**Hand-over after the visit to the robot hire firm**

They rent collaborative arms on carts to small machine shops. They want a dual electric adaptive gripper: two two-fingered grippers on one wrist, one taking out the finished part while the other brings the blank. "Adaptive" means the fingers close flat on square work and wrap round bars lying deeper between them. We would build 300 a year.

Hirers crash these tools, splash them with coolant and change them without training.

**Work and speed**
- 3 kg in each gripper, 95 mm opening, 160 N on each jaw.
- Full stroke in under 1 s; a part change every 30 s, two shifts a day, in air up to 40 °C.

**Knocks and splash**
- One finger takes 300 N at its tip, pushed toward the wrist, or 160 N sideways on its gripping face.
- IP54.

**Room**
- Each gripper: at most 220 mm from mounting face to tips, and 180 mm across the open fingers.
- A 200 mm long part, held crosswise at its middle in the waiting gripper, stays at least 80 mm behind the working fingertips.
- Whole tool at most 3.2 kg, because the arm lifts 10 kg.

**Fits to**
- Robot flange ISO 9409-1-50-4-M6: four M6 on a 50 mm circle, 6 mm dowel, 31.5 mm pilot.
- 24 V and RS485 at the wrist: 38.4 W continuous for the pair, 1.5 A peak for each gripper.

**In the hirer's hands**
- If power fails, the part stays held, and can be freed by hand.
- Either gripper comes off with one key while the other stays on. Fingertips change without undoing any joints.
- The tool comes off the robot with straight hex keys.

We are a machine shop. There will be no casting or forging tooling for this job, and two fitters do all the assembly at a bench.

The designer's answer:

## What the numbers ask for

At a friction of 0.2 on oily work, two pads at 160 N hold 2 × 160 × 0.2 = 64 N, which is 2.2 times the weight of 3 kg. So 160 N is a working load, reached at every opening. The knocks are separate cases: 300 N down a finger and 160 N across it.

In each gripper, Z runs from the mounting face to the tips, X is the opening direction and Y lies along the pivots.

| Choice | Taken | Weighed against it | Why that loses |
|---|---|---|---|
| Two grippers | Axes 84° apart | Parallel, side by side | Waiting tips stand level with the working ones; 80 mm is asked |
| Finger | Parallelogram with one sprung side | Rigid parallelogram | Pads stay parallel for ever, so it never wraps |
| Screw | Sliding Tr8 × 1.5 | Ball screw of the same lead | 690 N drives it back with 690 × 1.5 / 2π × 0.9 = 148 N mm, so it needs a brake |
| Motor | Directly on the screw | 4:1 gear | A 43 mm motor already gives the torque; the gear only adds teeth to wear |

## Two grippers on one wrist

A hollow triangular bracket, 99 mm long, carries both grippers on its sloping faces. Each axis stands 39 mm from the ridge. A part 95 mm thick, resting on the waiting gripper's palm plate, has its far side 134.5 + 95 = 230 mm out. If it is 200 mm long, its end reaches (100 − 39) × sin 84° + 230 × cos 84° = 85 mm ahead of the working gripper's mounting face. The working tips are at 184.6 mm when open, so about 100 mm remains.

All three faces carry the robot's own bolt pattern. The wrist pattern is turned 15°, so a straight key passes the flange bolts. Two wrist bolts are reached through slanted 5 mm holes in the gripper flanges.

## Pads that stay parallel, then wrap

The inner link is 55 mm long and swings 54° about pin A. A telescopic strut runs parallel to it, and together they keep the pads upright. A 61 mm coupler drives the fingertip's carrier 12 mm from its pivot D.

With the jaws fully open, a 160 N pinch puts 267 N in the coupler, 12 mm from D. The strut therefore stays on its floor without help from its spring if the work touches more than 267 × 12 / 160 = 20 mm above D. The pad's middle is at 22.7 mm. Work lying deeper stops the inner link first; the coupler pushes on, the strut draws out 6.5 mm and the tip curls by roughly 6.5 / 20 rad, or 19°.

Part-way shut, the 20 mm would grow to 25 mm; the spring brings it back to 20 mm. It gives 38 N fitted and 59 N fully drawn.

A hard push toward the wrist also curls an open finger. The piston's stem then meets the brass gland and acts as the stop. For 300 N at the tip I estimate 1,050 N along the rod. Its M3 piston screw sees 1,050 / 5.03 = 209 MPa, so this joint is tested first.

For the sideways knock, the inner link is 50 mm wide at A. If it worked alone, 160 N × 86 mm over bushes 43.1 mm apart would put 320 N on each.

## Force from the screw, and holding without power

Near shut, each jaw moves 1.89 mm per millimetre of nut travel, so the nut needs 2 × 160 × 1.89 = 605 N. Pivot friction brings that to an estimated 690 N. When open it is about 440 N.

| | Needed near shut | Rated | Peak |
|---|---|---|---|
| Nut force | 690 N | 570 N | 815 N |
| Motor torque | 0.58 N m | 0.48 N m | 0.68 N m |

The last 120 N is for the moment of gripping only. After that the screw holds: its lead angle is 3.8°, against 6 to 9° of friction. The motor needs no current between part changes.

The nut's four screws draw a yoke along two 4 mm guide rods, and push links carry the force to the cranks. The screw hangs from a thrust block on the A pins, so it works in tension and its pull meets the cranks' reaction there. At the M6 lock nut that is 815 / 20.1 = 41 MPa. The double-row thrust bearing takes load both ways; the small motor bearing floats.

The nut travels 31.1 mm at 45 mm/s, or 0.69 s a stroke. That is 1,800 rpm, with a back-EMF near 21 V, so full speed is for free travel only.

## Dry below, wet above

The 43 mm stator sits in a 46 mm cup, which makes the body 51 mm thick and leaves 2.45 mm of shell over it. Motor and controller share a closed room at the foot, sealed by an O-ring, a shaft seal, a sponge gasket squeezed from 1 to 0.65 mm, and sealant between the shells. The links need open slots, so the screw's room above gets wet. It has a stainless screw and rods, a sealed bearing and a 2.5 mm drain.

One 6 mm cable leaves each foot through a moulded elbow and loops outside the bracket to the wrist. A single plug for both cables would keep either gripper from being unplugged alone, so each cable ends in its own 8-pole M12 plug, tightened by hand. Its contacts carry 2 A, against a peak of 1.5 A. A splitter on the wrist's one connector takes both plugs and passes on the 24 V and RS485. It is ordered with the plug that fits the hirer's arm, and a screwed cap closes a socket left empty. The model shows the cables without plugs or splitter.

## Pieces at 300 tools a year

| Pieces | Material | Process | What it asks of the shape |
|---|---|---|---|
| Bracket | 6061-T6 | Sawn hollow extrusion, faces milled | Each face shares a set-up with its pilot and holes |
| Shells, base, flange, palm plate, fingertips | 6061-T6 | Milled | Rounded inside corners |
| Motor housing, rotor hub, centring ring | 6061-T6 | Turned | Related seats in one chucking |
| Links, carrier, yoke, thrust block | 7075-T6 | Milled | Pin holes reamed in line |
| Strut barrel; rod | 7075-T6; 42CrMo4 | Turned, eyes milled | Round body, flat eye |
| Gland, piston, magnet cap | Brass C360 | Turned | Hexagon or round bar |
| Lead screw, bearing retainer | Stainless 303 | Turned | Thread reliefs |
| Lead nut | Phosphor bronze | Turned | Pilot, face and thread together |
| Pivot pins | Stainless 420 | Turned, hardened, ground | Head one end, clip groove the other |
| Pads | NBR | Moulded | Flat back as parting face |
| Base gasket | Nitrile sponge | Laser-cut | Flat outline |
| Strut spring | Spring steel | Coiled | Closed ends |
| Controller board | FR4 | Etched, placed | Fits the base's bay |

Motor, bearings, dry polyamide bushes, guide rods, seals, dowels, clips, screws, cables with their plugs and the splitter are bought.

## Building and looking after it

The fitters build struts, yoke and screw drive aside, lay the drive in the front shell, run the sealant, add the struts and close the back shell. Board, base and palm plate follow. The outer links go on last, with headed pins and snap rings, so a bent outer link is replaced without opening the body.

Four M4 side screws release a gripper from its flange, which stays on the bracket. Two M3 screws release a fingertip. To free a part by hand, the palm plate comes off and a 3 mm key turns the screw, if the part and the finger links leave room for it.

## Check against the brief

| Target | Verdict |
|---|---|
| 95 mm opening | Met, 95 mm |
| 160 N a jaw | To be tested; 815 N peak against an estimated 690 N |
| 3 kg each | To be tested; 64 N of friction against 29 N of weight |
| Stroke under 1 s | 0.69 s by sum; to be tested at 24 V |
| Change every 30 s, two shifts | Wear of nut and bushes to be tested |
| 40 °C air | To be tested, motor bridge first |
| 300 N and 160 N knocks | To be tested, strut stop first |
| Wraps round bars | Curls 17 to 24°; range of bars to be tested |
| IP54 | To be tested |
| 220 and 180 mm | Met: at most 201 mm long, 162 mm across when open |
| Waiting part 80 mm back | Met, about 100 mm |
| 3.2 kg | Estimated 2.95 kg with cables, plugs and splitter; to be weighed |
| 38.4 W, 1.5 A peak | To be tested; about 19 W each at rated current |
| Holds without power | To be tested with vibration; by sum the lead angle locks |
| Freed by hand | Missed for work under about 25 mm wide, when the finger links cover the palm screws, and for large or deep-lying work, which covers the plate; sizes between leave room for short bent keys and up to 16 turns |
| One-key swap, tips, wrist bolts | Met for the screws, with both grippers off before the wrist bolts; each cable unplugs by hand at the splitter |

Two weak spots stay open. The cable loops can snag; the bracket needs guides or a guard that keeps them close. The drain works only when it lies lowest; the shells need further outlets for the arm's other positions.

A third must go before release too, and the model below solves none of them. Narrow or large work can't be freed by hand, and a trapped finger is narrow work too; the screw must be turnable by hand from a place that neither work nor finger links cover.

design.py (build123d, millimetres) builds the pieces and their assembly, and ends with product, the parts list, where each made piece names the folder of its shop programs. Its other words: bodies: what moves as one, the first standing still; joins: how the copies of a body hold; joints: a tree, each at 0 in the pose drawn; stops: copies that meet at the end of a range; loops: pins that close a linkage; couples: gears, screws, belts and cables; springs: their two ends; order: each copy with the way it comes from, and how far; show: about six seconds of the product at work; stands: false if it is held, hung or bolted down; mounted: what a wall, door or bench holds; part_of: the larger machine; yearly: how many are made in a year; spec: the ratings, loads, sizes and flows of such a product; drives: what moves each axis; tools: tool points with their payload; harnesses: wires and cables with their ends, holds and runs, cut to length. Part 1 of 2:

FILE: design.py
"""Dual electric adaptive gripper: two screw-driven linkage grippers of 95 mm stroke on a triangular wrist bracket."""
from functools import cache
from math import acos, asin, atan2, cos, degrees, radians, sin, sqrt, tan

from build123d import *


# A gripper's frame: Z from its mounting face to the tips, X the way the jaws open, Y along the pins.

# ---- Tool flange, ISO 9409-1-50-4-M6
ISO_PCD, ISO_PILOT, ISO_DOWEL = 50, 31.5, 6
SLIP = 0.03  # off a shaft that slides into its hole
PRESS = 0.04  # on the outside of a bush or seal, as sold for pressing in
BUSH_PLAY, GUIDE_PLAY = 0.03, 0.08  # left in a bush's bore once it is pressed into its H7 seat (F10, D11); loose, the bore is wider
PIN_FIT = 0.01  # off a ground pivot pin, g6
TIGHT, EASY = 0.02, 0.05  # off the hole that holds a dowel, on the hole that slides over it
GAP = 0.1  # between milled faces that slide together
CENTRE_D, CENTRE_DEPTH = 1.6, 1.4  # for the tailstock
EDGE, FINE_EDGE = 0.4, 0.3  # broken edges and lead-ins
FLARE_L, FLARE_H = 2.2, 0.5  # the lead-in at a fork's mouth

# ---- Bracket
SPLAY = 84  # between the grippers' axes
BRACKET_L, BRACKET_FACE, BRACKET_R = 99, 80.5, 2
BRACKET_WALL, WRIST_WALL, TUNNEL_R, RIM_R = 12, 9.5, 1, 1.5
SEAT = 39  # from the ridge to a gripper's axis
WRIST_CLOCK = 15  # the wrist bolts are turned so that a key passes the flange bolts
KEY_HOLE, KEY_WAY = 6.6, 5  # through bracket and base flange to the wrist bolts
RING_BORE, RING_IN, RING_OUT, RING_PRESS = 25, 5, 4, 0.08
RIDGE_HEIGHT = 188.2  # above the lower fingertips

# ---- Body
BODY_Y, PANEL_Y = 14.5, 25.5
FOOT_X, WAIST_X, NOSE_Z = 46.5, 30, 131.7
BODY_SIDE = [(FOOT_X, 39, 10), (WAIST_X, 58.5, 10), (WAIST_X, 83, 10), (43.7, 96.8, 5.5), (18.6, NOSE_Z, 10)]  # x, z, radius
BEVEL_W, BEVEL_H, BLEND = 3, 2, 1
PANEL_X, PANEL_FOOT_X, PANEL_FLAT_X = 25.5, 32.3, 21.7
PANEL_HEAD = [(PANEL_X, 90.6, 10), (0, 110.2, 12)]
PANEL_STEP = [(PANEL_FOOT_X, 27, 8), (PANEL_X, 35, 8)]
PANEL_BEVEL_W, PANEL_BEVEL_H = 12, 9

# ---- Base flange and base
FLANGE_D, FLANGE_T, SPIGOT_H = 67, 5, 3.5
LUG_X, LUG_Z, LUG_GAP = 40.5, 14.5, 0.2
SIDE_SCREW_Y, SIDE_SCREW_Z, SIDE_SINK = 6.5, 10, 4.1
LOCATOR_X, LOCATOR_D, LOCATOR_L = 36, 3, 8
SEAM_Z, GASKET_T, GASKET_ROOM, STOP_D = 16.5, 1, 0.65, 6
STOP_SPIGOT = 2  # two of the stops reach into the front shell and locate it
BASE_FLOOR = 6.5
BAY = [(30, 9.5, 2.2), (24, 9.5, 2), (10.5, 23, 4)]  # a quarter of the board's bay
BASE_SCREW, MOTOR_SCREW, BOARD_SCREW = (27.8, 15.3), (18.3, 19), (18.5, 9.5)
BOARD_Z, BOARD_T, BOARD_GAP, BOARD_POST_D = 9.3, 1.6, 0.5, 5.6
HEAT_BOSS, HEAT_BOSS_W, HEAT_BOSS_R = (11, 0), 10, 2.5  # under the board's motor bridge
THERMAL_PAD_T, THERMAL_PAD_ROOM = 1, 0.8
HEAT_BOSS_Z = BOARD_Z - THERMAL_PAD_ROOM

# ---- Inside the shells
ROOM_Y, DEEP_Y, DEEP_X, DEEP_R = 12, 23.5, 23.3, 3
WALL_Z = (38, 44)  # the wall that closes the motor room
WING_X, WING_Y, CORNER_R = 43, 10, 3.2
BEAD_GROOVE, BEAD_R = (1.5, 0.4), 6  # in each shell, for the sealant between them
BEAD_X = (WING_X + FOOT_X) / 2
DRAIN_D, DRAIN, RELEASE_D = 2.5, (14, 45.5), 5
UPPER_ROOM = [(20, 54, CORNER_R), (27.5, 58, CORNER_R), (27.5, 84, 6), (31, 88, 6), (31, 109, 6), (23.5, 119, CORNER_R)]
PUSH_SLOT_Y, PUSH_SLOT = 5, [(19, 45.4), (50, 63.6), (50, 100), (19, 100)]
STRUT_SLOT_Y, STRUT_SLOT = 6.8, [(27, 98), (50, 98), (50, 123), (25.6, 123), (25.6, 110)]
A_BOSS_D, F_BOSS_D = 11, 8.6
SHELL_SCREWS = [(31, 46), (16.5, 123)]
SHELL_GRIP = 9
OUTLET_Z, OUTLET_W, OUTLET_H, OUTLET_OUT, OUTLET_TAIL, OUTLET_LIP, OUTLET_SQUEEZE = 24, 8, 9, 5.8, 10, 1, 0.2

# ---- Palm plate
PALM_L, PALM_W, PALM_T, PALM_BEVEL = 32, 20, 2.8, 1.2
GROOVE_W, GROOVE_H, GROOVE_R = 12, 2, 6
PALM_SCREW = (11, 4.5)

# ---- Finger linkage, fully open
A = Vector(16, 106)
INNER_L, CRANK_L, COUPLER_L, PUSH_L = 55, 37, 61, 44.5
OPEN_ANGLE, CARRIER_ANGLE, D_TO_C, D_TO_E = 45, -20, 12, 22
YOKE_PIN_X = 16
BIG_EYE, EYE, EYE_BLEND = 6, 5.5, 2.2
PIN_D, PIN_HEAD_D, PIN_HEAD_H, PIN_SINK_D, PIN_SINK = 5, 7.2, 1.2, 7.7, 0.7
CLIP_GROOVE, CLIP_D, CLIP_T, PIN_TAIL, PIN_PLAY = 4.8, 6.8, 0.5, 0.9, 0.15  # snap ring DIN 9927 SW 5
BUSH_D, BUSH_L, BUSH_FLANGE_D, BUSH_FLANGE_T, SLEEVE_L = 6, 4, 10, 0.5, 7
STEP = BUSH_FLANGE_T + EASY  # from one link to the next along a pin
CARRIER_Y, CRANK_Y, INNER_Y, PUSH_Y = 8.7, 19.5, 25, 4.5
CHEEK_Y, CRANK_T = CARRIER_Y + STEP, CRANK_Y - BODY_Y - STEP
STRUT_PIN_Y = CARRIER_Y + PIN_SINK - PIN_HEAD_H  # pin E lies flush, to pass between the coupler's cheeks
RECESS_FROM, RECESS_H = 37, 2
CRANK_BACK, COUPLER_BACK, INNER_BACK = 3, 2.8, 3.6
INNER_TAPER, INNER_WEB, INNER_REBATE, WINDOW_CUT, WINDOW_R = (27.8, 38.8), (32, 47.5), 8.5, 4, 1.6
COUPLER_WEB, RAMP_FROM, RAMP_ANGLE, COUPLER_R = (8.5, 27.5), 14.3, 30, 2.1
PUSH_EYE, PUSH_OUTER, PUSH_INNER, PUSH_NECK = 4.75, (29, 12.6, 1), (20.2, 19.4, -2.2), (-6.9, -3.5)

# ---- Carrier and fingertip, from pin D
TONGUE_X, TONGUE_T, TONGUE_Z, TONGUE_R = -0.4, 5, 15, 3.2
RIB_Z, RIB_RAMP = 31.5, 4  # the fingertip's rib goes on from the carrier's tongue
FORK_W, FORK_DEPTH = 8, 5.9
FORK_RELIEF, FORK_FROM_C = 57, 1.8  # the floor falls away along the rod of a fully curled, open finger
SCALLOP_R, SCALLOP_AT, SCALLOP_DEPTH = 25, 7.5, 1.8  # in the carrier's underside, for the gland of that finger
TIP_T, TIP_W, TIP_Z, TIP_R, PAD_T, PAD_RIM, PAD_BLEND = 6, 20, (5.7, 39.7), 5.5, 1, 0.4, 0.7
TIP_SCREW_Y, TIP_SCREW_Z, TIP_SINK = 5, 10.2, 3.1
TIP_DOWEL_Z, TIP_DOWEL_IN = 12.2, 3.2

# ---- Spring strut, along its axis from pin F
BARREL_D, BARREL_Z, BARREL_EYE, EYE_W = 12.5, (6.7, 43.5), 4.75, 7.6
BARREL_BORE, BARREL_FLOOR = 9, 9
GLAND_AF, GLAND_T = 11, 1.5
GLAND_THREAD, GLAND_PITCH, GLAND_L = 10, 1, 5.5
ROD_D, ROD_EYE, EYE_FLAT, EYE_HOLE = 5, 5.25, 3.8, 2
PISTON_T, STEM_D, CURL = 3, 6.1, 6.5
SPRING_D, SPRING_WIRE, SPRING_COILS, SPRING_FREE = 8.6, 1.1, 11, 38  # 3.2 N/mm: 38 N fitted, 59 N curled
SPRING_L = BARREL_Z[1] - GLAND_L - BARREL_FLOOR - PISTON_T
PISTON_L = PISTON_T + SPRING_L - CURL  # its stem guides the spring and stops on the gland

# ---- Motor
STATOR_D, STATOR_BORE, STACK_Z, WINDING_H = 43, 25, (17, 37), 3
ROTOR_D, ROTOR_BORE = 24.4, 16
CUP_D, CUP_TOP, CUP_CEILING, CUP_RELIEF_D = 46, 44.5, 40.5, 41
CUP_FLANGE_D, CUP_FLANGE_T, CUP_BOSS_D, CUP_LIP_D = 61, 3, 19, 8.5
CUP_FLATS, CUP_FLANGE_GAP = (22.3, 23.1), 0.2  # they leave the base gasket a land of 2 all round
NOTCH_W, NOTCH_Z = 18, 21.8
ORING_Z, ORING_CORD, ORING_ROOT, ORING_W = 42, 1.5, 43.7, 2.2
FOOT_BEARING, FOOT_BEARING_Z = (10, 15, 4), 37.5  # 6700, on the rotor hub
FOOT_JOURNAL, FOOT_SEAT, FOOT_FLOAT = FOOT_BEARING[0] + 0.005, FOOT_BEARING[1] + 0.01, 0.3  # k5 and H7: the outer ring floats
SEAL, SEAL_Z = (6, 10, 2), 41.9
HUB_Z, HUB_COLLAR_D, HUB_SHOULDER_D, HUB_RECESS_D = 15.5, 19, 11.4, 12.5
CAP_Z, CAP_AF, CAP_THREAD = (13.5, 22), 8, 4
MAGNET_H = 2  # magnetised across its diameter

# ---- Screw drive, Tr8 x 1.5 to ISO 2904
SCREW_D, LEAD, SCREW_ROOT, NUT_BORE, NUT_ROOT, FLANK = 8, 1.5, 6.2, 6.5, 8.3, 15
SCREW_TIP, NUT_TIP = 0.5, 0.48  # the grooves' widths at their roots
JOURNAL_D, SCREW_Z, THREAD_Z, COLLAR_D, COLLAR_Z = 6, (15.9, 118), (45, 92), 9, 95
FLATS_AF, FLATS_Z, RELIEF_W = 4.5, (22.5, 30), 1.5  # two flats drive the screw
SOCKET_AF, SOCKET_DEPTH = 3, 3.5  # for a key, to open the jaws without power
NUT_D, NUT_FLANGE_D, NUT_FLANGE_T, NUT_COLLAR_H, NUT_SINK, NUT_PCD = 10.5, 23.5, 3, 3.5, 6.5, 16.5
YOKE_X, YOKE_Y, YOKE_H, YOKE_PIN_L, YOKE_SLOT_X = 21, 10, 10, 18, 9
GUIDE_Y, GUIDE_D, GUIDE_L, GUIDE_Z, GUIDE_BUSH_D, GUIDE_BUSH_L, ARM_W = 14, 4, 58, 42, 5.5, 8, 9
KNOCK_OUT_D = 2.5  # behind a pressed pin's shoulder
BLOCK_X, BLOCK_Y, BLOCK_Z, BLOCK_ARM_Z, BLOCK_HOLE = 21, 10.5, (93.5, 113), 101.5, 9.6
BOSS_Y = BLOCK_Y + GAP
THRUST_BEARING, THRUST_Z, BEARING_SHOULDER = (6, 17, 9), 98.5, 14  # 30/6-2RS
THRUST_TOP = THRUST_Z + THRUST_BEARING[2]
RETAINER_THREAD, RETAINER_PITCH, RETAINER_NOSE, RETAINER_L = 18, 1, 1.5, 7
RETAINER_AF, RETAINER_T, RETAINER_ROOM = 19, 3, 8

# ---- Screws: pitch, clearance hole, head, hexagon socket
SCREWS = {2: (0.4, 2.2, 3.8, 1.5), 3: (0.5, 3.4, 5.5, 2.5), 4: (0.7, 4.5, 7, 3), 6: (1, 6.6, 10, 5)}
M2_DEPTH, M3_DEPTH, M3_DEEP, M4_DEPTH, M6_DEPTH, BASE_THREAD = 3, 6.5, 8.5, 7.2, 10.6, 9.5  # of tapped holes
DOWEL_DEPTH, LOCATOR_DEPTH, ANCHOR_DEPTH = 8, 4.5, 6.5  # of reamed holes
SUNK_HEAD = 2.24  # ISO 10642, in diameters
CABLE_D, CABLE_L = 6, (178, 305)


# ======== Where the pins lie

def polar(length, angle):
    return Vector(length * cos(radians(angle)), length * sin(radians(angle)))


def heading(v):
    return degrees(atan2(v.Y, v.X))


def linkage(angle):
    """Pins B, C, D, E and G with the inner link at this angle and the pads parallel."""
    d = A + polar(INNER_L, angle)
    c = d + polar(D_TO_C, CARRIER_ANGLE)
    span = (c - A).length
    b = A + polar(CRANK_L, heading(c - A) - degrees(acos((CRANK_L**2 + span**2 - COUPLER_L**2) / (2 * CRANK_L * span))))
    g = Vector(YOKE_PIN_X, b.Y - sqrt(PUSH_L**2 - (b.X - YOKE_PIN_X) ** 2))
    return b, c, d, d + polar(D_TO_E, CARRIER_ANGLE), g


B, C, D, E, G = linkage(OPEN_ANGLE)
F = A + polar(D_TO_E, CARRIER_ANGLE)
PAD_X = TONGUE_X - TIP_T - PAD_T
SHUT_ANGLE = degrees(acos((-PAD_X - A.X) / INNER_L))
STROKE = round(linkage(SHUT_ANGLE)[4].Y - G.Y, 2)
BRACKET_H = BRACKET_FACE * sin(radians(SPLAY / 2))
UP = (Align.CENTER, Align.CENTER, Align.MIN)
DOWN = (Align.CENTER, Align.CENTER, Align.MAX)
PLAN = Plane(origin=(0, 0, 0), x_dir=(0, 0, 1), z_dir=(0, 1, 0))  # a link seen from its back


# ======== Sketches and holes that many pieces share

def rounded(corners):
    """A polygon of (x, y) or (x, y, corner radius)."""
    with BuildSketch(mode=Mode.PRIVATE) as sketch:
        Polygon(*[c[:2] for c in corners], align=None)
        for x, y, radius in (c for c in corners if len(c) == 3):
            fillet(sketch.vertices().sort_by_distance((x, y, 0))[0], radius)
    return sketch.sketch


def both_sides(half):
    """The corners of a right half, followed by those of the left."""
    return [*half, *[(-c[0], *c[1:]) for c in reversed(half) if c[0]]]


def four(x, y):
    return [(x, y), (-x, y), (-x, -y), (x, -y)]


def belt(wheels):
    """The outline drawn anticlockwise round circles (x, y, radius); a negative radius is a hollow corner."""
    spans = []
    for (x0, y0, r0), (x1, y1, r1) in zip(wheels, wheels[1:] + wheels[:1]):
        line = Vector(x1 - x0, y1 - y0)
        way = heading(line) + degrees(asin(max(-1, min(1, round((r0 - r1) / line.length, 12)))))
        spans.append((Vector(x0, y0) + polar(r0, way - 90), Vector(x1, y1) + polar(r1, way - 90), way))
    with BuildSketch(mode=Mode.PRIVATE) as sketch:
        with BuildLine():
            for (start, end, way), (after, _, _) in zip(spans, spans[1:] + spans[:1]):
                if (end - start).length > 1e-6:
                    Line(start, end)
                TangentArc(end, after, tangent=polar(1, way))
        make_face()
    return sketch.sketch


def bar_outline(length, r0, r1, back):
    """A link with an eye at each end: flush with the eyes on -Y, waisted on +Y."""
    inset = [sqrt((r + EYE_BLEND) ** 2 - (back + EYE_BLEND) ** 2) for r in (r0, r1)]
    return belt([(0, 0, r0), (length, 0, r1), (length - inset[1], back + EYE_BLEND, -EYE_BLEND), (inset[0], back + EYE_BLEND, -EYE_BLEND)])


def half_section(*points):
    """The section of a round piece, as (diameter, z)."""
    return Plane.XZ * rounded([(d / 2, z) for d, z in points])


def facing(out, *points):
    """Places on a face that looks along out."""
    return Locations(*[Plane(p, z_dir=out).location for p in points])


def rims(part, axis=Axis.Z):
    """The edges of the two faces that lie outermost along an axis."""
    levels = part.faces().filter_by(axis).group_by(axis)
    return [edge for face in levels[0] + levels[-1] for edge in face.outer_wire().edges()]


def bore(d, depth, lead_in=0):
    Cylinder(d / 2, depth, align=DOWN, mode=Mode.SUBTRACT)
    if lead_in:
        Cone(d / 2, d / 2 + lead_in, lead_in, align=DOWN, mode=Mode.SUBTRACT)


def tapped(d, depth):
    """A tapped hole; its core hole goes two pitches deeper."""
    bore(d, depth)
    bore(d - SCREWS[d][0], depth + 2 * SCREWS[d][0])


def counterbored(d, depth, sink):
    bore(SCREWS[d][1], depth)
    bore(SCREWS[d][2] + 0.5, sink)


def countersunk(d, depth):
    bore(SCREWS[d][1], depth, (SUNK_HEAD * d - SCREWS[d][1]) / 2)


def both_faces(x, y, half):
    """The two mouths of a hole through a link."""
    return Locations(Location((x, y, half)), Location((x, y, -half), (180, 0, 0)))


def pin_hole(depth, sink=PIN_SINK):
    bore(PIN_D, depth)
    bore(PIN_SINK_D, sink)
    with Locations((0, 0, -sink)):
        bore(PIN_D, sink, FINE_EDGE)


def sleeve_seat(z):
    """The hole in a strut's eye: its bush is pressed onto a shoulder."""
    with facing((0, 1, 0), (0, EYE_W / 2, z)):
        bore(BUSH_D, SLEEVE_L, EDGE)
        bore(PIN_D + EDGE, EYE_W)


def fork(half, floor, mouth, radius):
    """The gap between two cheeks that run along Y, flared at its mouth."""
    flare = FLARE_L if mouth > floor else -FLARE_L
    corners = [(half, floor, radius), (half, mouth - flare), (half + 2 * FLARE_H, mouth + flare)]
    return rounded(both_sides(sorted(corners, key=lambda c: c[1])))


def bolt_circle(start):
    return [tuple(polar(ISO_PCD / 2, start + 90 * k))[:2] for k in range(4)]


# ======== Bracket: its ridge lies along X, its wrist face looks up

SEATS = [Rot(180 - side * SPLAY / 2, 0, 0) * Pos(0, side * SEAT, 0) for side in (1, -1)]
WRIST_DOWEL = tuple(polar(ISO_PCD / 2, WRIST_CLOCK - 45))[:2]
KEY_WAYS = [seat.inverse() * Pos(*bolt, BRACKET_H) for seat, bolt in zip(SEATS, bolt_circle(WRIST_CLOCK)[::-2])]  # in a gripper's frame


def bracket_corners():
    """The outside and the tunnel of the bracket's section."""
    slope = radians(SPLAY / 2)
    low, high = BRACKET_WALL / cos(slope), BRACKET_H - WRIST_WALL
    outside = both_sides([(0, 0, BRACKET_R), (BRACKET_FACE * cos(slope), BRACKET_H, BRACKET_R)])
    return outside, both_sides([(0, low, TUNNEL_R), ((high - low) / tan(slope), high, TUNNEL_R)])


def make_bracket():
    outside, tunnel = bracket_corners()
    with BuildPart() as bracket:
        extrude(Plane.YZ * rounded(outside), BRACKET_L / 2, both=True)
        extrude(Plane.YZ * rounded(tunnel), BRACKET_L / 2, both=True, mode=Mode.SUBTRACT)
        fillet(bracket.faces().filter_by(Axis.X).edges(), RIM_R)
        with Locations(*SEATS):  # ISO 9409-1-50-4-M6, female
            bore(ISO_PILOT, RING_IN, EDGE)
            with Locations(*bolt_circle(45)):
                tapped(6, M6_DEPTH)
            with Locations((ISO_PCD / 2, 0)):
                bore(ISO_DOWEL - TIGHT, DOWEL_DEPTH, EDGE)
        with Locations((0, 0, BRACKET_H)):  # ISO 9409-1-50-4-M6 toward the wrist
            bore(ISO_PILOT, RING_IN, EDGE)
            with Locations(WRIST_DOWEL):
                bore(ISO_DOWEL - TIGHT, DOWEL_DEPTH, EDGE)
            with Locations(*bolt_circle(WRIST_CLOCK)):
                bore(KEY_HOLE, BRACKET_H)
        with Locations(*[(x, y, BRACKET_H - WRIST_WALL) for x, y in bolt_circle(WRIST_CLOCK)[1::2]]):
            bore(SCREWS[6][2] + 1, BRACKET_H)  # two bolts go in through the pilots
    return bracket.part


def make_centring_ring():
    tight, loose = ISO_PILOT + RING_PRESS, ISO_PILOT - SLIP
    with BuildPart() as ring:
        revolve(half_section((RING_BORE, -RING_IN), (tight, -RING_IN), (tight, 0), (loose, 0), (loose, RING_OUT), (RING_BORE, RING_OUT)), Axis.Z)
        chamfer(rims(ring), EDGE)
    return ring.part


# ======== Body: shells, base and flange are cut from one skin

def body_outline(bottom=0):
    return rounded(both_sides([(FOOT_X, bottom), *BODY_SIDE]))


def panel_outline(bottom=0):
    return rounded(both_sides([(PANEL_FOOT_X, bottom), *PANEL_STEP, *PANEL_HEAD]))


def panel_head(half_width, bottom):
    """The panel's pointed outline without its foot, grown or shrunk to a half width."""
    grow = half_width - PANEL_X
    (_, shoulder, r0), (_, peak, r1) = PANEL_HEAD
    pitch = atan2(peak - shoulder, PANEL_X)
    peak += grow / cos(pitch)
    return both_sides([(half_width, *bottom), (half_width, peak - half_width * tan(pitch), r0 + grow), (0, peak, r1 + grow)])


def level_edges(part, *heights):
    """The edges that run round the body at these heights above its middle plane."""
    return [e for e in part.edges() if e.center().Z > 1e-3 and any(all(abs((e @ t).Y - y) < 1e-4 for t in (0, 0.5, 1)) for y in heights)]


@cache
def half_skin():
    """The front half of the body, solid."""
    with BuildPart(mode=Mode.PRIVATE) as panel:
        extrude(Plane.XZ * rounded(panel_head(PANEL_FLAT_X + PANEL_BEVEL_W, (0,))), -PANEL_Y)
        chamfer(level_edges(panel, PANEL_Y), PANEL_BEVEL_W, PANEL_BEVEL_H, reference=panel.faces().sort_by(Axis.Y)[-1])
        fillet(level_edges(panel, PANEL_Y), BLEND)
        extrude(Plane.XZ * panel_outline(), -PANEL_Y, mode=Mode.INTERSECT)
    with BuildPart(mode=Mode.PRIVATE) as skin:
        extrude(Plane.XZ * body_outline(), -BODY_Y)
        chamfer(level_edges(skin, BODY_Y), BEVEL_W, BEVEL_H, reference=skin.faces().sort_by(Axis.Y)[-1])
        fillet(level_edges(skin, BODY_Y, BODY_Y - BEVEL_H), BLEND)
        rim = level_edges(skin, BODY_Y)
        add(panel.part)
        fillet([e for e in level_edges(skin, BODY_Y) if all((e @ 0.5 - r @ 0.5).length > 1e-3 for r in rim)], BLEND)
    return skin.part


@cache
def foot_section():
    half = half_skin().faces().sort_by(Axis.Z)[0]
    with BuildSketch(mode=Mode.PRIVATE) as sketch:
        add([half, half.rotate(Axis.Z, 180)])
    return sketch.sketch


def bay_outline():
    return rounded(both_sides([*[(x, -y, r) for x, y, r in reversed(BAY)], *BAY]))


def flange_recess():
    return rounded([(x, y, CORNER_R) for x, y in four(*[half + CUP_FLANGE_GAP for half in CUP_FLATS])])


def shell_screws(y):
    return [(side * x, y, z) for x, z in SHELL_SCREWS for side in (1, -1)]


@cache
def hollow_shell():
    """What the two shells have in common."""
    with BuildPart(mode=Mode.PRIVATE) as rooms:
        extrude(Plane.XZ * rounded(panel_head(DEEP_X, (WALL_Z[1], 4.2))), -DEEP_Y)
        fillet(rooms.edges().group_by(Axis.Y)[-1], DEEP_R)
        extrude(Plane.XZ * rounded(both_sides([(WING_X, 0), (WING_X, WALL_Z[0], CORNER_R)])), -WING_Y)
        extrude(Plane.XZ * rounded(both_sides(UPPER_ROOM)), -ROOM_Y)
        for slot, depth in ((PUSH_SLOT, PUSH_SLOT_Y), (STRUT_SLOT, STRUT_SLOT_Y)):
            mirror(extrude(Plane.XZ * rounded(slot), -depth), Plane.YZ)
        for pin, d, y in ((A, A_BOSS_D, BOSS_Y), (F, F_BOSS_D, FORK_W / 2)):
            with facing((0, -1, 0), (pin.X, y, pin.Y), (-pin.X, y, pin.Y)):
                bore(d, PANEL_Y)
    with BuildPart(mode=Mode.PRIVATE) as shell:
        add(half_skin())
        split(bisect_by=Plane.XY.offset(SEAM_Z))
        add(rooms.part, mode=Mode.SUBTRACT)
        with Locations((0, 0, CUP_TOP + DEEP_R)):  # the motor housing's seat
            bore(CUP_D + GAP, CUP_TOP)
        extrude(flange_recess(), SEAM_Z + CUP_FLANGE_T, mode=Mode.SUBTRACT)
        with facing((0, 0, -1), *[(x, y, SEAM_Z + CUP_FLANGE_T) for x, y in four(*MOTOR_SCREW)[:2]]):
            tapped(3, M3_DEPTH)
        with facing((0, -1, 0), *[(side * A.X, BOSS_Y, A.Y) for side in (1, -1)]):
            bore(PIN_D, BODY_Y, EDGE)
        with facing((0, -1, 0), *[(side * F.X, FORK_W / 2, F.Y) for side in (1, -1)]):
            bore(PIN_D + SLIP, ANCHOR_DEPTH, EDGE)
        with facing((0, 0, -1), *[(x, y, SEAM_Z) for x, y in four(*BASE_SCREW)[:2]]):
            tapped(3, BASE_THREAD)
        with Locations(*[(x, y, NOSE_Z) for x, y in four(*PALM_SCREW)[:2]]):
            tapped(3, M3_DEPTH)
        with Locations((0, 0, NOSE_Z)):  # under the palm plate a key reaches the screw's socket
            bore(RELEASE_D, NOSE_Z - SCREW_Z[1])
        extrude(Plane.XZ * bead_grooves(), BEAD_GROOVE[1], both=True, mode=Mode.SUBTRACT)
        with BuildSketch(Plane.XY.offset(WALL_Z[0])):  # lead-ins for the O-ring
            with Locations(((CUP_D + GAP) / 2, 0), (-(CUP_D + GAP) / 2, 0)):
                RegularPolygon(EDGE, 4)
        extrude(amount=CUP_TOP + DEEP_R - WALL_Z[0], mode=Mode.SUBTRACT)
    return shell.part


def bead_line(overrun=0):
    """The way of a bead of sealant on the shells' joint face, from the base gasket to the motor housing's O-ring."""
    foot, end = SEAM_Z - overrun, CUP_D / 2 - overrun
    with BuildLine(mode=Mode.PRIVATE) as line:
        FilletPolyline((BEAD_X, foot), (BEAD_X, ORING_Z), (end, ORING_Z), radius=BEAD_R)
    return line.wire()


def bead_grooves():
    with BuildSketch(mode=Mode.PRIVATE) as sketch:
        make_face(bead_line(1).offset_2d(BEAD_GROOVE[0] / 2).edges())
        mirror(about=Plane.YZ)
    return sketch.sketch


def make_front_shell():
    with BuildPart() as shell:
        add(hollow_shell())
        with facing((0, 0, -1), *[(x, y, SEAM_Z) for x, y in four(*BASE_SCREW)[:2]]):  # seats for the base's spigots
            bore(STOP_D, STOP_SPIGOT, FINE_EDGE)
        with facing((0, -1, 0), *shell_screws(0)):
            tapped(3, M3_DEEP)
    return shell.part


def make_back_shell():
    with BuildPart() as shell:
        add(hollow_shell())
        with facing((0, 1, 0), *shell_screws(BODY_Y)):
            counterbored(3, BODY_Y, BODY_Y - SHELL_GRIP)
        with Locations((FOOT_X, 0, 0)):  # notch for the cable outlet, open toward the base
            Box(10, 2 * OUTLET_H, OUTLET_Z + OUTLET_W / 2, align=UP, mode=Mode.SUBTRACT)
        with facing((0, 1, 0), (DRAIN[0], PANEL_Y, DRAIN[1])):  # splash that enters the link slots runs out here
            bore(DRAIN_D, PANEL_Y - DEEP_Y + DEEP_R)
    return shell.part


def make_base():
    top = SEAM_Z - GASKET_ROOM
    with BuildPart() as base:
        extrude(Plane.XY.offset(FLANGE_T) * foot_section(), top - FLANGE_T)
        with Locations((FOOT_X, 0, 0), (-FOOT_X, 0, 0)):
            Box(2 * (FOOT_X - LUG_X) + GAP, 2 * PANEL_Y, LUG_Z + LUG_GAP, align=UP, mode=Mode.SUBTRACT)
        extrude(Plane.XY.offset(BASE_FLOOR) * bay_outline(), SEAM_Z, mode=Mode.SUBTRACT)
        with BuildSketch(Plane.XY.offset(BASE_FLOOR)):  # posts for the board
            for x, y in four(*BOARD_SCREW):
                outward = Vector(x / abs(x), y / abs(y)) * 1.5
                SlotCenterPoint(Vector(x, y) + outward, (x, y), BOARD_POST_D)
        extrude(amount=BOARD_Z - BASE_FLOOR)
        with BuildSketch(Plane.XY.offset(BASE_FLOOR)), Locations(HEAT_BOSS):  # it takes the motor bridge's heat
            RectangleRounded(HEAT_BOSS_W, HEAT_BOSS_W, HEAT_BOSS_R)
        extrude(amount=HEAT_BOSS_Z - BASE_FLOOR)
        with Locations(*[(x, y, BOARD_Z) for x, y in four(*BOARD_SCREW)]):
            tapped(2, M2_DEPTH)
        with Locations(*[(x, y, top) for x, y in four(*BASE_SCREW)]):
            Cylinder((STOP_D - EASY) / 2, GASKET_ROOM, align=UP)  # metal stops set the gasket's squeeze
        with Locations(*[(x, y, SEAM_Z) for x, y in four(*BASE_SCREW)[:2]]):
            Cylinder((STOP_D - EASY) / 2, STOP_SPIGOT, align=UP)
        chamfer(base.edges().group_by(Axis.Z)[-1], FINE_EDGE)
        with facing((0, 0, -1), *[(x, y, FLANGE_T) for x, y in four(*BASE_SCREW)]):
            countersunk(3, SEAM_Z)
        for side in (1, -1):
            with facing((0, 0, -1), (side * LOCATOR_X, 0, FLANGE_T)):
                bore(LOCATOR_D + EASY, LOCATOR_DEPTH, EDGE)
            with facing((side, 0, 0), *[(side * LUG_X, y, SIDE_SCREW_Z) for y in (SIDE_SCREW_Y, -SIDE_SCREW_Y)]):
                tapped(4, M4_DEPTH)
    return base.part


def make_base_gasket():
    """Soft sponge: the base screws draw the base onto its metal stops, which carry the gripper."""
    with BuildPart() as gasket:
        with BuildSketch():
            add(foot_section())
            add(flange_recess(), mode=Mode.SUBTRACT)
            RectangleRounded(2 * BAY[0][0], 2 * BAY[0][1], BAY[0][2], mode=Mode.SUBTRACT)
            with Locations(*four(*BASE_SCREW)):
                Circle(STOP_D / 2, mode=Mode.SUBTRACT)
        extrude(amount=GASKET_T)
    return gasket.part


def make_base_flange():
    with BuildPart() as flange:
        extrude(foot_section(), LUG_Z)
        Box(2 * FOOT_X, 2 * BODY_Y, LUG_Z, align=UP, mode=Mode.INTERSECT)
        with Locations((0, 0, FLANGE_T)):
            Box(2 * LUG_X, FLANGE_D, LUG_Z, align=UP, mode=Mode.SUBTRACT)
        Cylinder(FLANGE_D / 2, FLANGE_T, align=UP)
        fillet([e for e in flange.edges().filter_by(Axis.Z) if abs(e.center().X) < FLANGE_D / 2], CORNER_R)
        Cylinder((ISO_PILOT - SLIP) / 2, SPIGOT_H, align=DOWN)  # ISO 9409-1-50-4-M6, male
        chamfer(flange.edges().group_by(Axis.Z)[0], 2 * EDGE)
        with Locations((0, 0, FLANGE_T)):
            with Locations(*bolt_circle(45)):
                countersunk(6, FLANGE_T)
            with Locations((ISO_PCD / 2, 0)):
                bore(ISO_DOWEL + EASY, FLANGE_T)
            with Locations((LOCATOR_X, 0), (-LOCATOR_X, 0)):
                bore(LOCATOR_D - TIGHT, FLANGE_T, EDGE)
        for side in (1, -1):
            with facing((side, 0, 0), *[(side * FOOT_X, y, SIDE_SCREW_Z) for y in (SIDE_SCREW_Y, -SIDE_SCREW_Y)]):
                counterbored(4, FOOT_X - LUG_X, SIDE_SINK)
        with Locations(*KEY_WAYS):  # the wrist bolts are turned with the flanges in place
            bore(KEY_WAY, BRACKET_H)
    return flange.part


def palm_section():
    return rounded(both_sides([(PALM_L / 2, 0), (PALM_L / 2, PALM_T - PALM_BEVEL), (PALM_L / 2 - PALM_BEVEL, PALM_T),
                               (GROOVE_W / 2, PALM_T), (0, PALM_T - GROOVE_H, GROOVE_R)]))


def make_palm_plate():
    with BuildPart() as palm:
        extrude(Plane.XZ * palm_section(), PALM_W / 2, both=True)
        with Locations(*[(x, y, PALM_T) for x, y in four(*PALM_SCREW)]):
            countersunk(3, PALM_T)
    return palm.part


# ======== Finger: each link starts at its first pin, with Z along the pins; inner link, crank and coupler lie along X

def make_inner_link():
    (wide_to, narrow_from), (web_from, web_to), leg = INNER_TAPER, INNER_WEB, BODY_Y + STEP
    with BuildPart() as link:
        extrude(bar_outline(INNER_L, BIG_EYE, EYE, INNER_BACK), INNER_Y, both=True)
        outside = [(INNER_Y, -2 * BIG_EYE), (INNER_Y, wide_to, EYE_BLEND), (BODY_Y, narrow_from, EYE_BLEND), (BODY_Y, INNER_L + 2 * EYE)]
        extrude(PLAN * rounded(both_sides(outside)), 2 * BIG_EYE, both=True, mode=Mode.INTERSECT)
        chamfer([e for e in link.edges() if abs(e.center().Z) > CHEEK_Y], EDGE)
        window = [(CRANK_Y + STEP, -2 * BIG_EYE), (CRANK_Y + STEP, INNER_REBATE, WINDOW_R), (leg, INNER_REBATE),
                  (leg, web_from - WINDOW_CUT, WINDOW_R), (leg - WINDOW_CUT, web_from, WINDOW_R)]
        extrude(PLAN * rounded(both_sides(window)), 2 * BIG_EYE, both=True, mode=Mode.SUBTRACT)
        extrude(PLAN * fork(CHEEK_Y, web_to, INNER_L + EYE, WINDOW_R), 2 * BIG_EYE, both=True, mode=Mode.SUBTRACT)
        recess = both_sides([(CHEEK_Y, RECESS_FROM, WINDOW_R), (CHEEK_Y, INNER_L)])  # it clears the carrier when the jaws are shut
        extrude(PLAN.offset(INNER_BACK - RECESS_H) * rounded(recess), EYE, mode=Mode.SUBTRACT)
        for side in (1, -1):
            with facing((0, 0, -side), (0, 0, side * (CRANK_Y + STEP))):
                bore(BUSH_D, INNER_Y, FINE_EDGE)
        with both_faces(0, 0, INNER_Y):
            bore(PIN_SINK_D, PIN_SINK)
        with both_faces(INNER_L, 0, BODY_Y):
            pin_hole(BODY_Y)
    return link.part


def make_crank_bar():
    with BuildPart() as bar:
        extrude(bar_outline(CRANK_L, BIG_EYE, BIG_EYE, CRANK_BACK), CRANK_T / 2, both=True)
        chamfer(rims(bar), EDGE)
        with both_faces(0, 0, CRANK_T / 2):
            bore(BUSH_D, CRANK_T, EDGE)
        with both_faces(CRANK_L, 0, CRANK_T / 2):
            pin_hole(CRANK_T)
    return bar.part


def make_coupler():
    with BuildPart() as coupler:
        extrude(bar_outline(COUPLER_L, EYE, EYE, COUPLER_BACK), BODY_Y, both=True)
        chamfer(rims(coupler), EDGE)
        for floor, mouth in zip(COUPLER_WEB, (-EYE, COUPLER_L + EYE)):
            extrude(PLAN * fork(CHEEK_Y, floor, mouth, COUPLER_R), 2 * EYE, both=True, mode=Mode.SUBTRACT)
        with Locations(Location((RAMP_FROM, COUPLER_BACK, 0), (0, 0, -RAMP_ANGLE))):  # the web clears the strut
            Box(40, 10, 2 * CHEEK_Y, align=(Align.CENTER, Align.MIN, Align.CENTER), mode=Mode.SUBTRACT)
        with both_faces(0, 0, BODY_Y):
            bore(BUSH_D, BODY_Y, EDGE)
        with both_faces(COUPLER_L, 0, BODY_Y):
            pin_hole(BODY_Y)
    return coupler.part


def make_push_link():
    knee = B - G
    with BuildPart() as link:
        neck = (knee.X + PUSH_NECK[0], knee.Y + PUSH_NECK[1], -EYE_BLEND)
        extrude(belt([(0, 0, PUSH_EYE), PUSH_OUTER, (knee.X, knee.Y, EYE), neck, PUSH_INNER]), PUSH_Y, both=True)
        chamfer(rims(link), FINE_EDGE)
        with Locations(knee):
            Cylinder(EYE, 2 * CARRIER_Y)
        with both_faces(0, 0, PUSH_Y):
            bore(BUSH_D, PUSH_Y, EDGE)
        with both_faces(knee.X, knee.Y, CARRIER_Y):
            bore(BUSH_D, CARRIER_Y, EDGE)
    return link.part


def fork_outline():
    """The slot for the strut's eye; its floor falls away past pin C, so that rod and gland swing clear at every opening."""
    wall, relief = D_TO_E - D_TO_C - FORK_DEPTH, radians(FORK_RELIEF)
    corner = Vector(D_TO_C + wall, (wall * cos(relief) - FORK_FROM_C) / sin(relief))
    out = corner + polar(14, -90 - FORK_RELIEF)
    far = D_TO_E + 2 * EYE
    with BuildSketch(mode=Mode.PRIVATE) as slot:
        add(rounded([(corner.X, 2 * EYE), (corner.X, corner.Y, BLEND), (out.X, out.Y), (far, out.Y), (far, 2 * EYE)]))
        with Locations((SCALLOP_AT, SCALLOP_DEPTH - EYE - SCALLOP_R)):
            Circle(SCALLOP_R)
    return Rot(0, 0, CARRIER_ANGLE) * slot.sketch


def make_carrier():
    back = TONGUE_X + TONGUE_T
    c, e = polar(D_TO_C, CARRIER_ANGLE), polar(D_TO_E, CARRIER_ANGLE)
    with BuildPart() as carrier:
        with BuildSketch() as side:
            SlotCenterPoint(e / 2, e, 2 * EYE)
            Polygon((TONGUE_X, 0), (back, 0), (back, TONGUE_Z), (TONGUE_X, TONGUE_Z), align=None)
            fillet(side.vertices().sort_by_distance((back, EYE - 1, 0))[0], TONGUE_R)
            Polygon((TONGUE_X, EYE - 1), (TONGUE_X, 2 * EYE), (-2 * EYE, 2 * EYE), (-2 * EYE, EYE - 1), align=None, mode=Mode.SUBTRACT)
            fillet(side.vertices().sort_by_distance((TONGUE_X, EYE - 1, 0))[0], WINDOW_R)  # the cutter's radius lies below the fingertip
        extrude(amount=CARRIER_Y, both=True)
        chamfer(rims(carrier), EDGE)
        extrude(fork_outline(), FORK_W / 2, both=True, mode=Mode.SUBTRACT)
        with both_faces(0, 0, CARRIER_Y):
            bore(BUSH_D, CARRIER_Y, EDGE)
        with both_faces(c.X, c.Y, CARRIER_Y):  # between its bushes, pin C lies open to the fork
            bore(BUSH_D, BUSH_L + GAP, EDGE)
            bore(PIN_D + GAP, CARRIER_Y)
        with both_faces(e.X, e.Y, CARRIER_Y):
            pin_hole(CARRIER_Y, PIN_HEAD_H)
        with facing((1, 0, 0), (back + 1, TIP_SCREW_Z, TIP_SCREW_Y), (back + 1, TIP_SCREW_Z, -TIP_SCREW_Y)):
            counterbored(3, TONGUE_T + 1, TIP_SINK + 1)
        with facing((-1, 0, 0), (TONGUE_X, TIP_DOWEL_Z, 0)):
            bore(LOCATOR_D + EASY, TIP_DOWEL_IN + 0.6, EDGE)
    return carrier.part


def tip_corners(rim=0):
    return both_sides([(TIP_W / 2 - rim, TIP_Z[0] + rim), (TIP_W / 2 - rim, TIP_Z[1] - rim, TIP_R - rim)])


def make_fingertip():
    """It lies on its back; Y runs toward its end."""
    with BuildPart() as tip:
        extrude(rounded(both_sides([(CARRIER_Y, TONGUE_Z + EASY), (CARRIER_Y, RIB_Z)])), -TONGUE_T)
        chamfer(tip.edges().group_by(Axis.Z)[0], EDGE)
        ramp = [(RIB_Z - RIB_RAMP, -TONGUE_T), (RIB_Z, -TONGUE_T), (RIB_Z, RIB_RAMP - TONGUE_T)]
        extrude(Plane.YZ * rounded(ramp), TIP_W, both=True, mode=Mode.SUBTRACT)
        plate = extrude(rounded(tip_corners()), TIP_T, mode=Mode.PRIVATE)
        add(plate.chamfer(EDGE, None, rims(plate)))
        with Locations((TIP_SCREW_Y, TIP_SCREW_Z, TIP_T), (-TIP_SCREW_Y, TIP_SCREW_Z, TIP_T)):
            tapped(3, TIP_T)
        with facing((0, 0, -1), (0, TIP_DOWEL_Z, 0)):  # the dowel is pressed to its floor
            bore(LOCATOR_D - TIGHT, LOCATOR_L - TIP_DOWEL_IN, EDGE)
    return tip.part


def make_pad():
    with BuildPart() as pad:
        extrude(rounded(tip_corners(PAD_RIM)), PAD_T)
        fillet(pad.edges().group_by(Axis.Z)[-1], PAD_BLEND)
    return pad.part


# ======== Spring strut: along Z from pin F to pin E, with Y along the pins

def make_strut_barrel():
    low, high = BARREL_Z
    with BuildPart() as barrel:
        revolve(half_section((0, low), (BARREL_D, low), (BARREL_D, high), (0, high)), Axis.Z)
        with BuildSketch(Plane.XZ):
            Circle(BARREL_EYE)
            Rectangle(2 * BARREL_EYE, low, align=(Align.CENTER, Align.MIN))
        extrude(amount=EYE_W / 2, both=True)
        with Locations((0, 0, high)):
            bore(BARREL_BORE, high - BARREL_FLOOR)
            bore(GLAND_THREAD, GLAND_L + 2 * GLAND_PITCH)
        sleeve_seat(0)
    return barrel.part


def make_strut_rod():
    foot = BARREL_FLOOR + PISTON_L
    with BuildPart() as rod:
        with BuildSketch(Plane.XZ):
            with Locations((0, INNER_L)):
                Circle(ROD_EYE)
            Rectangle(4 * ROD_EYE, 2 * (INNER_L - EYE_FLAT), mode=Mode.SUBTRACT)
        extrude(amount=EYE_W / 2, both=True)
        chamfer(rims(rod, Axis.Y), FINE_EDGE)
        with Locations((0, 0, foot)):
            Cylinder(ROD_D / 2 - SLIP, INNER_L - EYE_FLAT - foot, align=UP)
        chamfer(rod.edges().group_by(Axis.Z)[0], EDGE)
        with facing((0, 0, -1), (0, 0, foot)):
            tapped(3, M3_DEEP)
        with Locations((0, 0, INNER_L + 2 * ROD_EYE)):
            bore(EYE_HOLE, 2 * ROD_EYE)
        sleeve_seat(INNER_L)
    return rod.part


def make_strut_gland():
    core = GLAND_THREAD - 1.4 * GLAND_PITCH
    with BuildPart() as gland:
        with BuildSketch():
            RegularPolygon(GLAND_AF / 2, 6, major_radius=False)
        extrude(amount=GLAND_T)
        revolve(half_section((0, -GLAND_L), (core, -GLAND_L), (GLAND_THREAD, 0.7 - GLAND_L), (GLAND_THREAD, -RELIEF_W), (core, -RELIEF_W), (core, 0), (0, 0)), Axis.Z)
        Hole(ROD_D / 2)
    return gland.part


def make_strut_piston():
    with BuildPart() as piston:
        Cylinder(BARREL_BORE / 2 - 0.1, PISTON_T, align=UP)
        Cylinder(STEM_D / 2, PISTON_L, align=UP)
        chamfer(piston.edges().group_by(Axis.Z)[0], EDGE)
        with facing((0, 0, -1), (0, 0, 0)):
            bore(SCREWS[3][1], PISTON_L, (SUNK_HEAD * 3 - SCREWS[3][1]) / 2 + 0.1)
    return piston.part


def make_strut_spring():
    """The room that its coils take when fitted."""
    return make_ring(SPRING_D - 2 * SPRING_WIRE, SPRING_D, SPRING_L)


def pivot_pin(half):
    """A headed pin through links that are twice half wide, with the groove for its clip."""
    d, seat, end = PIN_D - PIN_FIT, half - PIN_SINK, -half - PIN_TAIL
    groove = -seat - PIN_PLAY - CLIP_T - GAP, -seat - PIN_PLAY
    with BuildPart() as pin:
        revolve(half_section((0, end + CENTRE_DEPTH), (CENTRE_D, end), (d, end), (d, groove[0]), (CLIP_GROOVE, groove[0]), (CLIP_GROOVE, groove[1]), (d, groove[1]),
                             (d, seat), (PIN_HEAD_D, seat), (PIN_HEAD_D, seat + PIN_HEAD_H), (0, seat + PIN_HEAD_H)), Axis.Z)
        chamfer(rims(pin), EDGE)
    return pin.part


def make_body_pin():
    return pivot_pin(INNER_Y)


def make_knee_pin():
    return pivot_pin(CRANK_Y)


def make_carrier_pin():
    return pivot_pin(BODY_Y)


def make_strut_pin():
    return pivot_pin(STRUT_PIN_Y)


# ======== Drive

def make_motor_housing():
    shoulder, seal_top = FOOT_BEARING_Z + FOOT_BEARING[2] + FOOT_FLOAT, SEAL_Z + SEAL[2]
    groove = ORING_Z - ORING_W / 2, ORING_Z + ORING_W / 2
    with BuildPart() as cup:
        revolve(half_section(
            (STATOR_D + 2 * EDGE, SEAM_Z), (CUP_FLANGE_D, SEAM_Z), (CUP_FLANGE_D, SEAM_Z + CUP_FLANGE_T), (CUP_D, SEAM_Z + CUP_FLANGE_T),
            (CUP_D, groove[0]), (ORING_ROOT, groove[0]), (ORING_ROOT, groove[1]), (CUP_D, groove[1]), (CUP_D, CUP_TOP - EDGE), (CUP_D - 2 * EDGE, CUP_TOP),
            (CUP_LIP_D, CUP_TOP), (CUP_LIP_D, seal_top), (SEAL[1], seal_top), (SEAL[1], shoulder), (FOOT_SEAT, shoulder),
            (FOOT_SEAT, FOOT_BEARING_Z + EDGE), (FOOT_SEAT + 2 * EDGE, FOOT_BEARING_Z), (CUP_BOSS_D, FOOT_BEARING_Z), (CUP_BOSS_D, CUP_CEILING),
            (CUP_RELIEF_D, CUP_CEILING), (CUP_RELIEF_D, STACK_Z[1]), (STATOR_D, STACK_Z[1]), (STATOR_D, SEAM_Z + EDGE)), Axis.Z)
        with BuildSketch(Plane.XY.offset(SEAM_Z)):
            Circle(CUP_FLANGE_D)
            Polygon(*four(*CUP_FLATS), mode=Mode.SUBTRACT)
        extrude(amount=CUP_FLANGE_T, mode=Mode.SUBTRACT)
        with Locations((CUP_D / 2, 0, NOTCH_Z), (-CUP_D / 2, 0, NOTCH_Z)):  # for the board's plugs and the motor's leads
            Box(12, NOTCH_W, NOTCH_Z, align=DOWN, mode=Mode.SUBTRACT)
        with facing((0, 0, -1), *[(x, y, SEAM_Z) for x, y in four(*MOTOR_SCREW)]):
            countersunk(3, CUP_FLANGE_T)
        with Locations((0, GUIDE_Y, CUP_TOP), (0, -GUIDE_Y, CUP_TOP)):
            bore(GUIDE_D + EASY, CUP_TOP - GUIDE_Z + EDGE, EDGE)
    return cup.part

def make_rotor_hub():
    """It slides onto the screw up to the shoulders of the flats, and carries the motor bearing against a shoulder."""
    seat, (low, high), top = ROTOR_BORE - 2 * SLIP, STACK_Z, FOOT_BEARING_Z + FOOT_BEARING[2]
    with BuildPart() as hub:
        revolve(half_section((0, HUB_Z), (HUB_COLLAR_D, HUB_Z), (HUB_COLLAR_D, low), (seat, low), (seat, high - EDGE), (seat - 2 * EDGE, high),
                             (HUB_SHOULDER_D, high), (HUB_SHOULDER_D, FOOT_BEARING_Z), (FOOT_JOURNAL, FOOT_BEARING_Z), (FOOT_JOURNAL, top - EDGE),
                             (FOOT_JOURNAL - 2 * EDGE, top), (0, top)), Axis.Z)
        with Locations((0, 0, top)):
            bore(JOURNAL_D, top - FLATS_Z[1], EDGE)
        with facing((0, 0, -1), (0, 0, HUB_Z)):
            bore(HUB_RECESS_D, CAP_Z[1] - HUB_Z)
        with BuildSketch(Plane.XY.offset(CAP_Z[1])):
            Circle(JOURNAL_D / 2)
            Rectangle(FLATS_AF, 2 * JOURNAL_D, mode=Mode.INTERSECT)
        extrude(amount=FLATS_Z[1] - CAP_Z[1], mode=Mode.SUBTRACT)
    return hub.part


def make_magnet_cap():
    """The hub's nut; the encoder's magnet is bonded into its end."""
    low, high = CAP_Z
    with BuildPart() as cap:
        extrude(hexagon(CAP_AF, low), high - low)
        with Locations((0, 0, high)):
            bore(CAP_THREAD, high - low, FINE_EDGE)
        with facing((0, 0, -1), (0, 0, low)):
            bore(JOURNAL_D + GAP, MAGNET_H)
    return cap.part


def thread_groove(root_d, past_d, tip):
    """One turn of a trapezoidal groove, starting on +X at z = 0."""
    wide = tip / 2 + abs(past_d - root_d) / 2 * tan(radians(FLANK))
    with BuildPart(mode=Mode.PRIVATE) as groove:
        with BuildLine() as turn:
            Helix(LEAD, LEAD, root_d / 2)
        sweep(half_section((root_d, -tip / 2), (past_d, -wide), (past_d, wide), (root_d, tip / 2)), turn.line, is_frenet=True)
    return groove.part


def thread_turns(low, high, start):
    return Locations(*[(0, 0, start + k * LEAD) for k in range(int((low - start) // LEAD) - 1, int((high - start) // LEAD) + 2)])


def make_lead_screw():
    (foot, head), (low, high), (neck, shoulder) = SCREW_Z, THREAD_Z, FLATS_Z
    core, journal = CAP_THREAD - 1, JOURNAL_D - TIGHT
    with BuildPart() as screw:
        revolve(half_section((0, low), (SCREW_D, low), (SCREW_D, high), (0, high)), Axis.Z)
        groove = thread_groove(SCREW_ROOT, SCREW_D + 0.4, SCREW_TIP)
        with thread_turns(low, high, G.Y + LEAD / 2):
            add(groove, mode=Mode.SUBTRACT)
        revolve(half_section((0, foot + CENTRE_DEPTH), (CENTRE_D, foot), (core, foot), (CAP_THREAD, foot + 0.5), (CAP_THREAD, neck - RELIEF_W), (core, neck - RELIEF_W),
                             (core, neck), (journal - 1.4, neck), (journal, neck + 0.7), (journal, low), (0, low)), Axis.Z)
        revolve(half_section((0, high), (JOURNAL_D, high), (JOURNAL_D, COLLAR_Z), (COLLAR_D, COLLAR_Z), (COLLAR_D, THRUST_Z), (JOURNAL_D, THRUST_Z),
                             (JOURNAL_D, head - 0.7), (JOURNAL_D - 1.4, head), (0, head)), Axis.Z)
        with Locations(*[(side * ((FLATS_AF - SLIP) / 2 + 1), 0, shoulder) for side in (1, -1)]):
            Box(2, JOURNAL_D, shoulder, align=DOWN, mode=Mode.SUBTRACT)
        extrude(hexagon(SOCKET_AF + EASY, head), -SOCKET_DEPTH, mode=Mode.SUBTRACT)
        with Locations((0, 0, head)):
            bore(SOCKET_AF, SOCKET_DEPTH + 1)
    return screw.part


def make_lead_nut():
    """Its origin is that of the yoke."""
    seat = YOKE_H / 2
    low, back = seat - NUT_SINK, seat + NUT_FLANGE_T
    with BuildPart() as nut:
        revolve(half_section((NUT_BORE, low), (NUT_D - 2 * EDGE, low), (NUT_D - SLIP, low + EDGE), (NUT_D - SLIP, seat), (NUT_FLANGE_D, seat),
                             (NUT_FLANGE_D, back), (NUT_D, back), (NUT_D, back + NUT_COLLAR_H), (NUT_BORE, back + NUT_COLLAR_H)), Axis.Z)
        groove = thread_groove(NUT_ROOT, NUT_BORE - 0.4, NUT_TIP)
        with thread_turns(low, back + NUT_COLLAR_H, 0):
            add(groove, mode=Mode.SUBTRACT)
        with Locations((0, 0, back)), PolarLocations(NUT_PCD / 2, 4, 45):
            bore(SCREWS[3][1], NUT_FLANGE_T)
    return nut.part


def cross_outline(half_x, half_y, corner):
    """A block with an arm to each guide rod."""
    arm = ARM_W / 2
    quarter = [(half_x, half_y, corner), (arm, half_y, CORNER_R), (arm, GUIDE_Y + arm, arm - 0.5)]
    return rounded(both_sides([*[(x, -y, r) for x, y, r in reversed(quarter)], *quarter]))


def make_yoke():
    with BuildPart() as yoke:
        extrude(cross_outline(YOKE_X, YOKE_Y, 1), YOKE_H / 2, both=True)
        for turn in (90, -90):
            extrude(Rot(0, 0, turn) * fork(PUSH_Y + STEP, YOKE_SLOT_X, YOKE_X, COUPLER_R), YOKE_H, both=True, mode=Mode.SUBTRACT)
        with Locations((0, 0, YOKE_H / 2)):
            bore(NUT_D, YOKE_H, EDGE)
            with PolarLocations(NUT_PCD / 2, 4, 45):
                tapped(3, M3_DEPTH)
            with Locations((0, GUIDE_Y), (0, -GUIDE_Y)):
                bore(GUIDE_BUSH_D, GUIDE_BUSH_L + GAP, EDGE)  # the nut's flange keeps the bushes on these shoulders
                bore(GUIDE_D + 0.5, YOKE_H)
        with facing((0, 1, 0), (YOKE_PIN_X, YOKE_Y, 0), (-YOKE_PIN_X, YOKE_Y, 0)):
            bore(PIN_D - TIGHT, YOKE_Y + YOKE_PIN_L / 2, EDGE)
            bore(KNOCK_OUT_D, 2 * YOKE_Y)
    return yoke.part


def make_thrust_block():
    low, high = BLOCK_Z
    with BuildPart() as block:
        extrude(Plane.XY.offset(low) * cross_outline(BLOCK_X, BLOCK_Y, 1), BLOCK_ARM_Z - low)
        with BuildSketch(Plane.XY.offset(low)):
            RectangleRounded(2 * BLOCK_X, 2 * BLOCK_Y, 1)
        extrude(amount=high - low)
        with Locations((0, 0, high)):
            bore(RETAINER_THREAD, high - THRUST_TOP, FINE_EDGE)
            bore(THRUST_BEARING[1], high - THRUST_Z)
            bore(BEARING_SHOULDER, high - THRUST_Z + 1)
            bore(BLOCK_HOLE, high - low)
        with facing((0, 0, -1), (0, GUIDE_Y, low), (0, -GUIDE_Y, low)):
            bore(GUIDE_D - TIGHT, GUIDE_Z + GUIDE_L - low, EDGE)
            bore(KNOCK_OUT_D, BLOCK_ARM_Z - low)
        with facing((0, 1, 0), (A.X, BLOCK_Y, A.Y), (-A.X, BLOCK_Y, A.Y)):
            bore(PIN_D, 2 * BLOCK_Y, EDGE)
    return block.part


def make_bearing_retainer():
    """A screwed cap: its nose, on z = 0, clamps the thrust bearing's outer ring, and it covers bearing and lock nut."""
    core, neck = RETAINER_THREAD - 1.4 * RETAINER_PITCH, RETAINER_L - RELIEF_W
    with BuildPart() as cap:
        extrude(hexagon(RETAINER_AF, RETAINER_L), RETAINER_T)
        revolve(half_section((0, 0), (core, 0), (core, RETAINER_NOSE), (RETAINER_THREAD, RETAINER_NOSE + 0.7), (RETAINER_THREAD, neck),
                             (core, neck), (core, RETAINER_L), (0, RETAINER_L)), Axis.Z)
        with facing((0, 0, -1), (0, 0, 0)):
            bore(BEARING_SHOULDER, RETAINER_ROOM)
            bore(SCREWS[6][1], RETAINER_L + RETAINER_T)
    return cap.part


def make_controller_board():
    with BuildPart() as board:
        with BuildSketch():
            add(bay_outline())
            offset(amount=-BOARD_GAP)
            with Locations(*four(*BOARD_SCREW)):
                Circle(SCREWS[2][1] / 2, mode=Mode.SUBTRACT)
        extrude(amount=BOARD_T)
    return board.part


# ======== Bought parts

def make_ring(inside, outside, length):
    with BuildPart() as ring:
        Cylinder(outside / 2, length, align=UP)
        Hole(inside / 2)
    return ring.part


def make_dowel(d, length, edge=None):
    with BuildPart() as dowel:
        Cylinder(d / 2, length, align=UP)
        chamfer(rims(dowel), edge or d / 10)
    return dowel.part


def hexagon(across_flats, z):
    return Plane.XY.offset(z) * rounded([tuple(polar(across_flats / sqrt(3), 60 * k))[:2] for k in range(6)])


@cache
def make_cap_screw(d, length):
    _, _, head, key = SCREWS[d]
    with BuildPart() as screw:
        revolve(half_section((0, -length), (0.78 * d, -length), (d, 0.12 * d - length), (d, 0), (head, 0), (head, 0.9 * d), (0.9 * head, d), (0, d)), Axis.Z)
        extrude(hexagon(key, d), -0.55 * d, mode=Mode.SUBTRACT)
    return screw.part


@cache
def make_sunk_screw(d, length):
    with BuildPart() as screw:
        revolve(half_section((0, -length), (0.8 * d, -length), (d, 0.1 * d - length), (d, (1 - SUNK_HEAD) * d / 2), (SUNK_HEAD * d, 0), (0, 0)), Axis.Z)
        extrude(hexagon(2 * d / 3, 0), -0.44 * d, mode=Mode.SUBTRACT)
    return screw.part


def make_lock_nut():
    with BuildPart() as nut:
        extrude(hexagon(10, 0), 7)
        revolve(half_section((0, 0), (9.9, 0), (11.6, 0.65), (11.6, 4.55), (9.4, 5.2), (8, 7), (0, 7)), Axis.Z, mode=Mode.INTERSECT)
        Hole(JOURNAL_D / 2)
    return nut.part


def make_button_screw(d, length):
    with BuildPart() as screw:
        with BuildSketch(Plane.XZ):
            with BuildLine():
                side = Polyline((0.35 * d, 0.55 * d), (0, 0.55 * d), (0, -length), (0.38 * d, -length), (d / 2, 0.12 * d - length), (d / 2, 0), (0.875 * d, 0), (0.875 * d, 0.08 * d))
                RadiusArc(side @ 0, side @ 1, d)
            make_face()
        revolve(axis=Axis.Z)
        extrude(hexagon(2 * d / 3, 0.55 * d), -0.35 * d, mode=Mode.SUBTRACT)
    return screw.part


def make_clip():
    with BuildPart() as clip:
        add(make_ring(CLIP_GROOVE, CLIP_D, CLIP_T))
        with Locations((CLIP_D / 2, 0)):
            Box(CLIP_D, 0.8, CLIP_T, align=UP, mode=Mode.SUBTRACT)
    return clip.part


def make_flanged_bush():
    """Its flange stands on z = 0; it has lead-ins for its seat, its pin and the fork that slides over it."""
    hole, end = PIN_D + BUSH_PLAY, BUSH_FLANGE_T - BUSH_L
    with BuildPart() as bush:
        revolve(half_section((hole, end + FINE_EDGE), (hole + 0.2, end), (BUSH_D - FINE_EDGE, end), (BUSH_D + PRESS, end + 0.5), (BUSH_D + PRESS, 0),
                             (BUSH_FLANGE_D, 0), (BUSH_FLANGE_D, BUSH_FLANGE_T), (hole, BUSH_FLANGE_T)), Axis.Z)
        chamfer(bush.edges().group_by(Axis.Z)[-1], FINE_EDGE)
    return bush.part


def make_sleeve(hole, seat, length):
    """A bush or seal ring with its lead-in on z = 0."""
    with BuildPart() as sleeve:
        revolve(half_section((hole, 0), (seat - EDGE, 0), (seat + PRESS, 0.7), (seat + PRESS, length), (hole, length)), Axis.Z)
    return sleeve.part


def make_bearing(hole, outside, width):
    """Inner ring, and outer ring with its balls and its seals or shields."""
    race = hole + 0.32 * (outside - hole)
    with BuildPart() as outer:
        Cylinder(outside / 2, width, align=UP)
        Hole(race / 2 + 0.1)
        with Locations((0, 0, 0), (0, 0, width)):
            Cylinder((outside + hole - race) / 2, 0.6, mode=Mode.SUBTRACT)
    return make_ring(hole, race, width), outer.part


def make_o_ring():
    with BuildPart() as ring:
        Torus((ORING_ROOT + ORING_CORD) / 2 - 0.1, ORING_CORD / 2)
    return ring.part
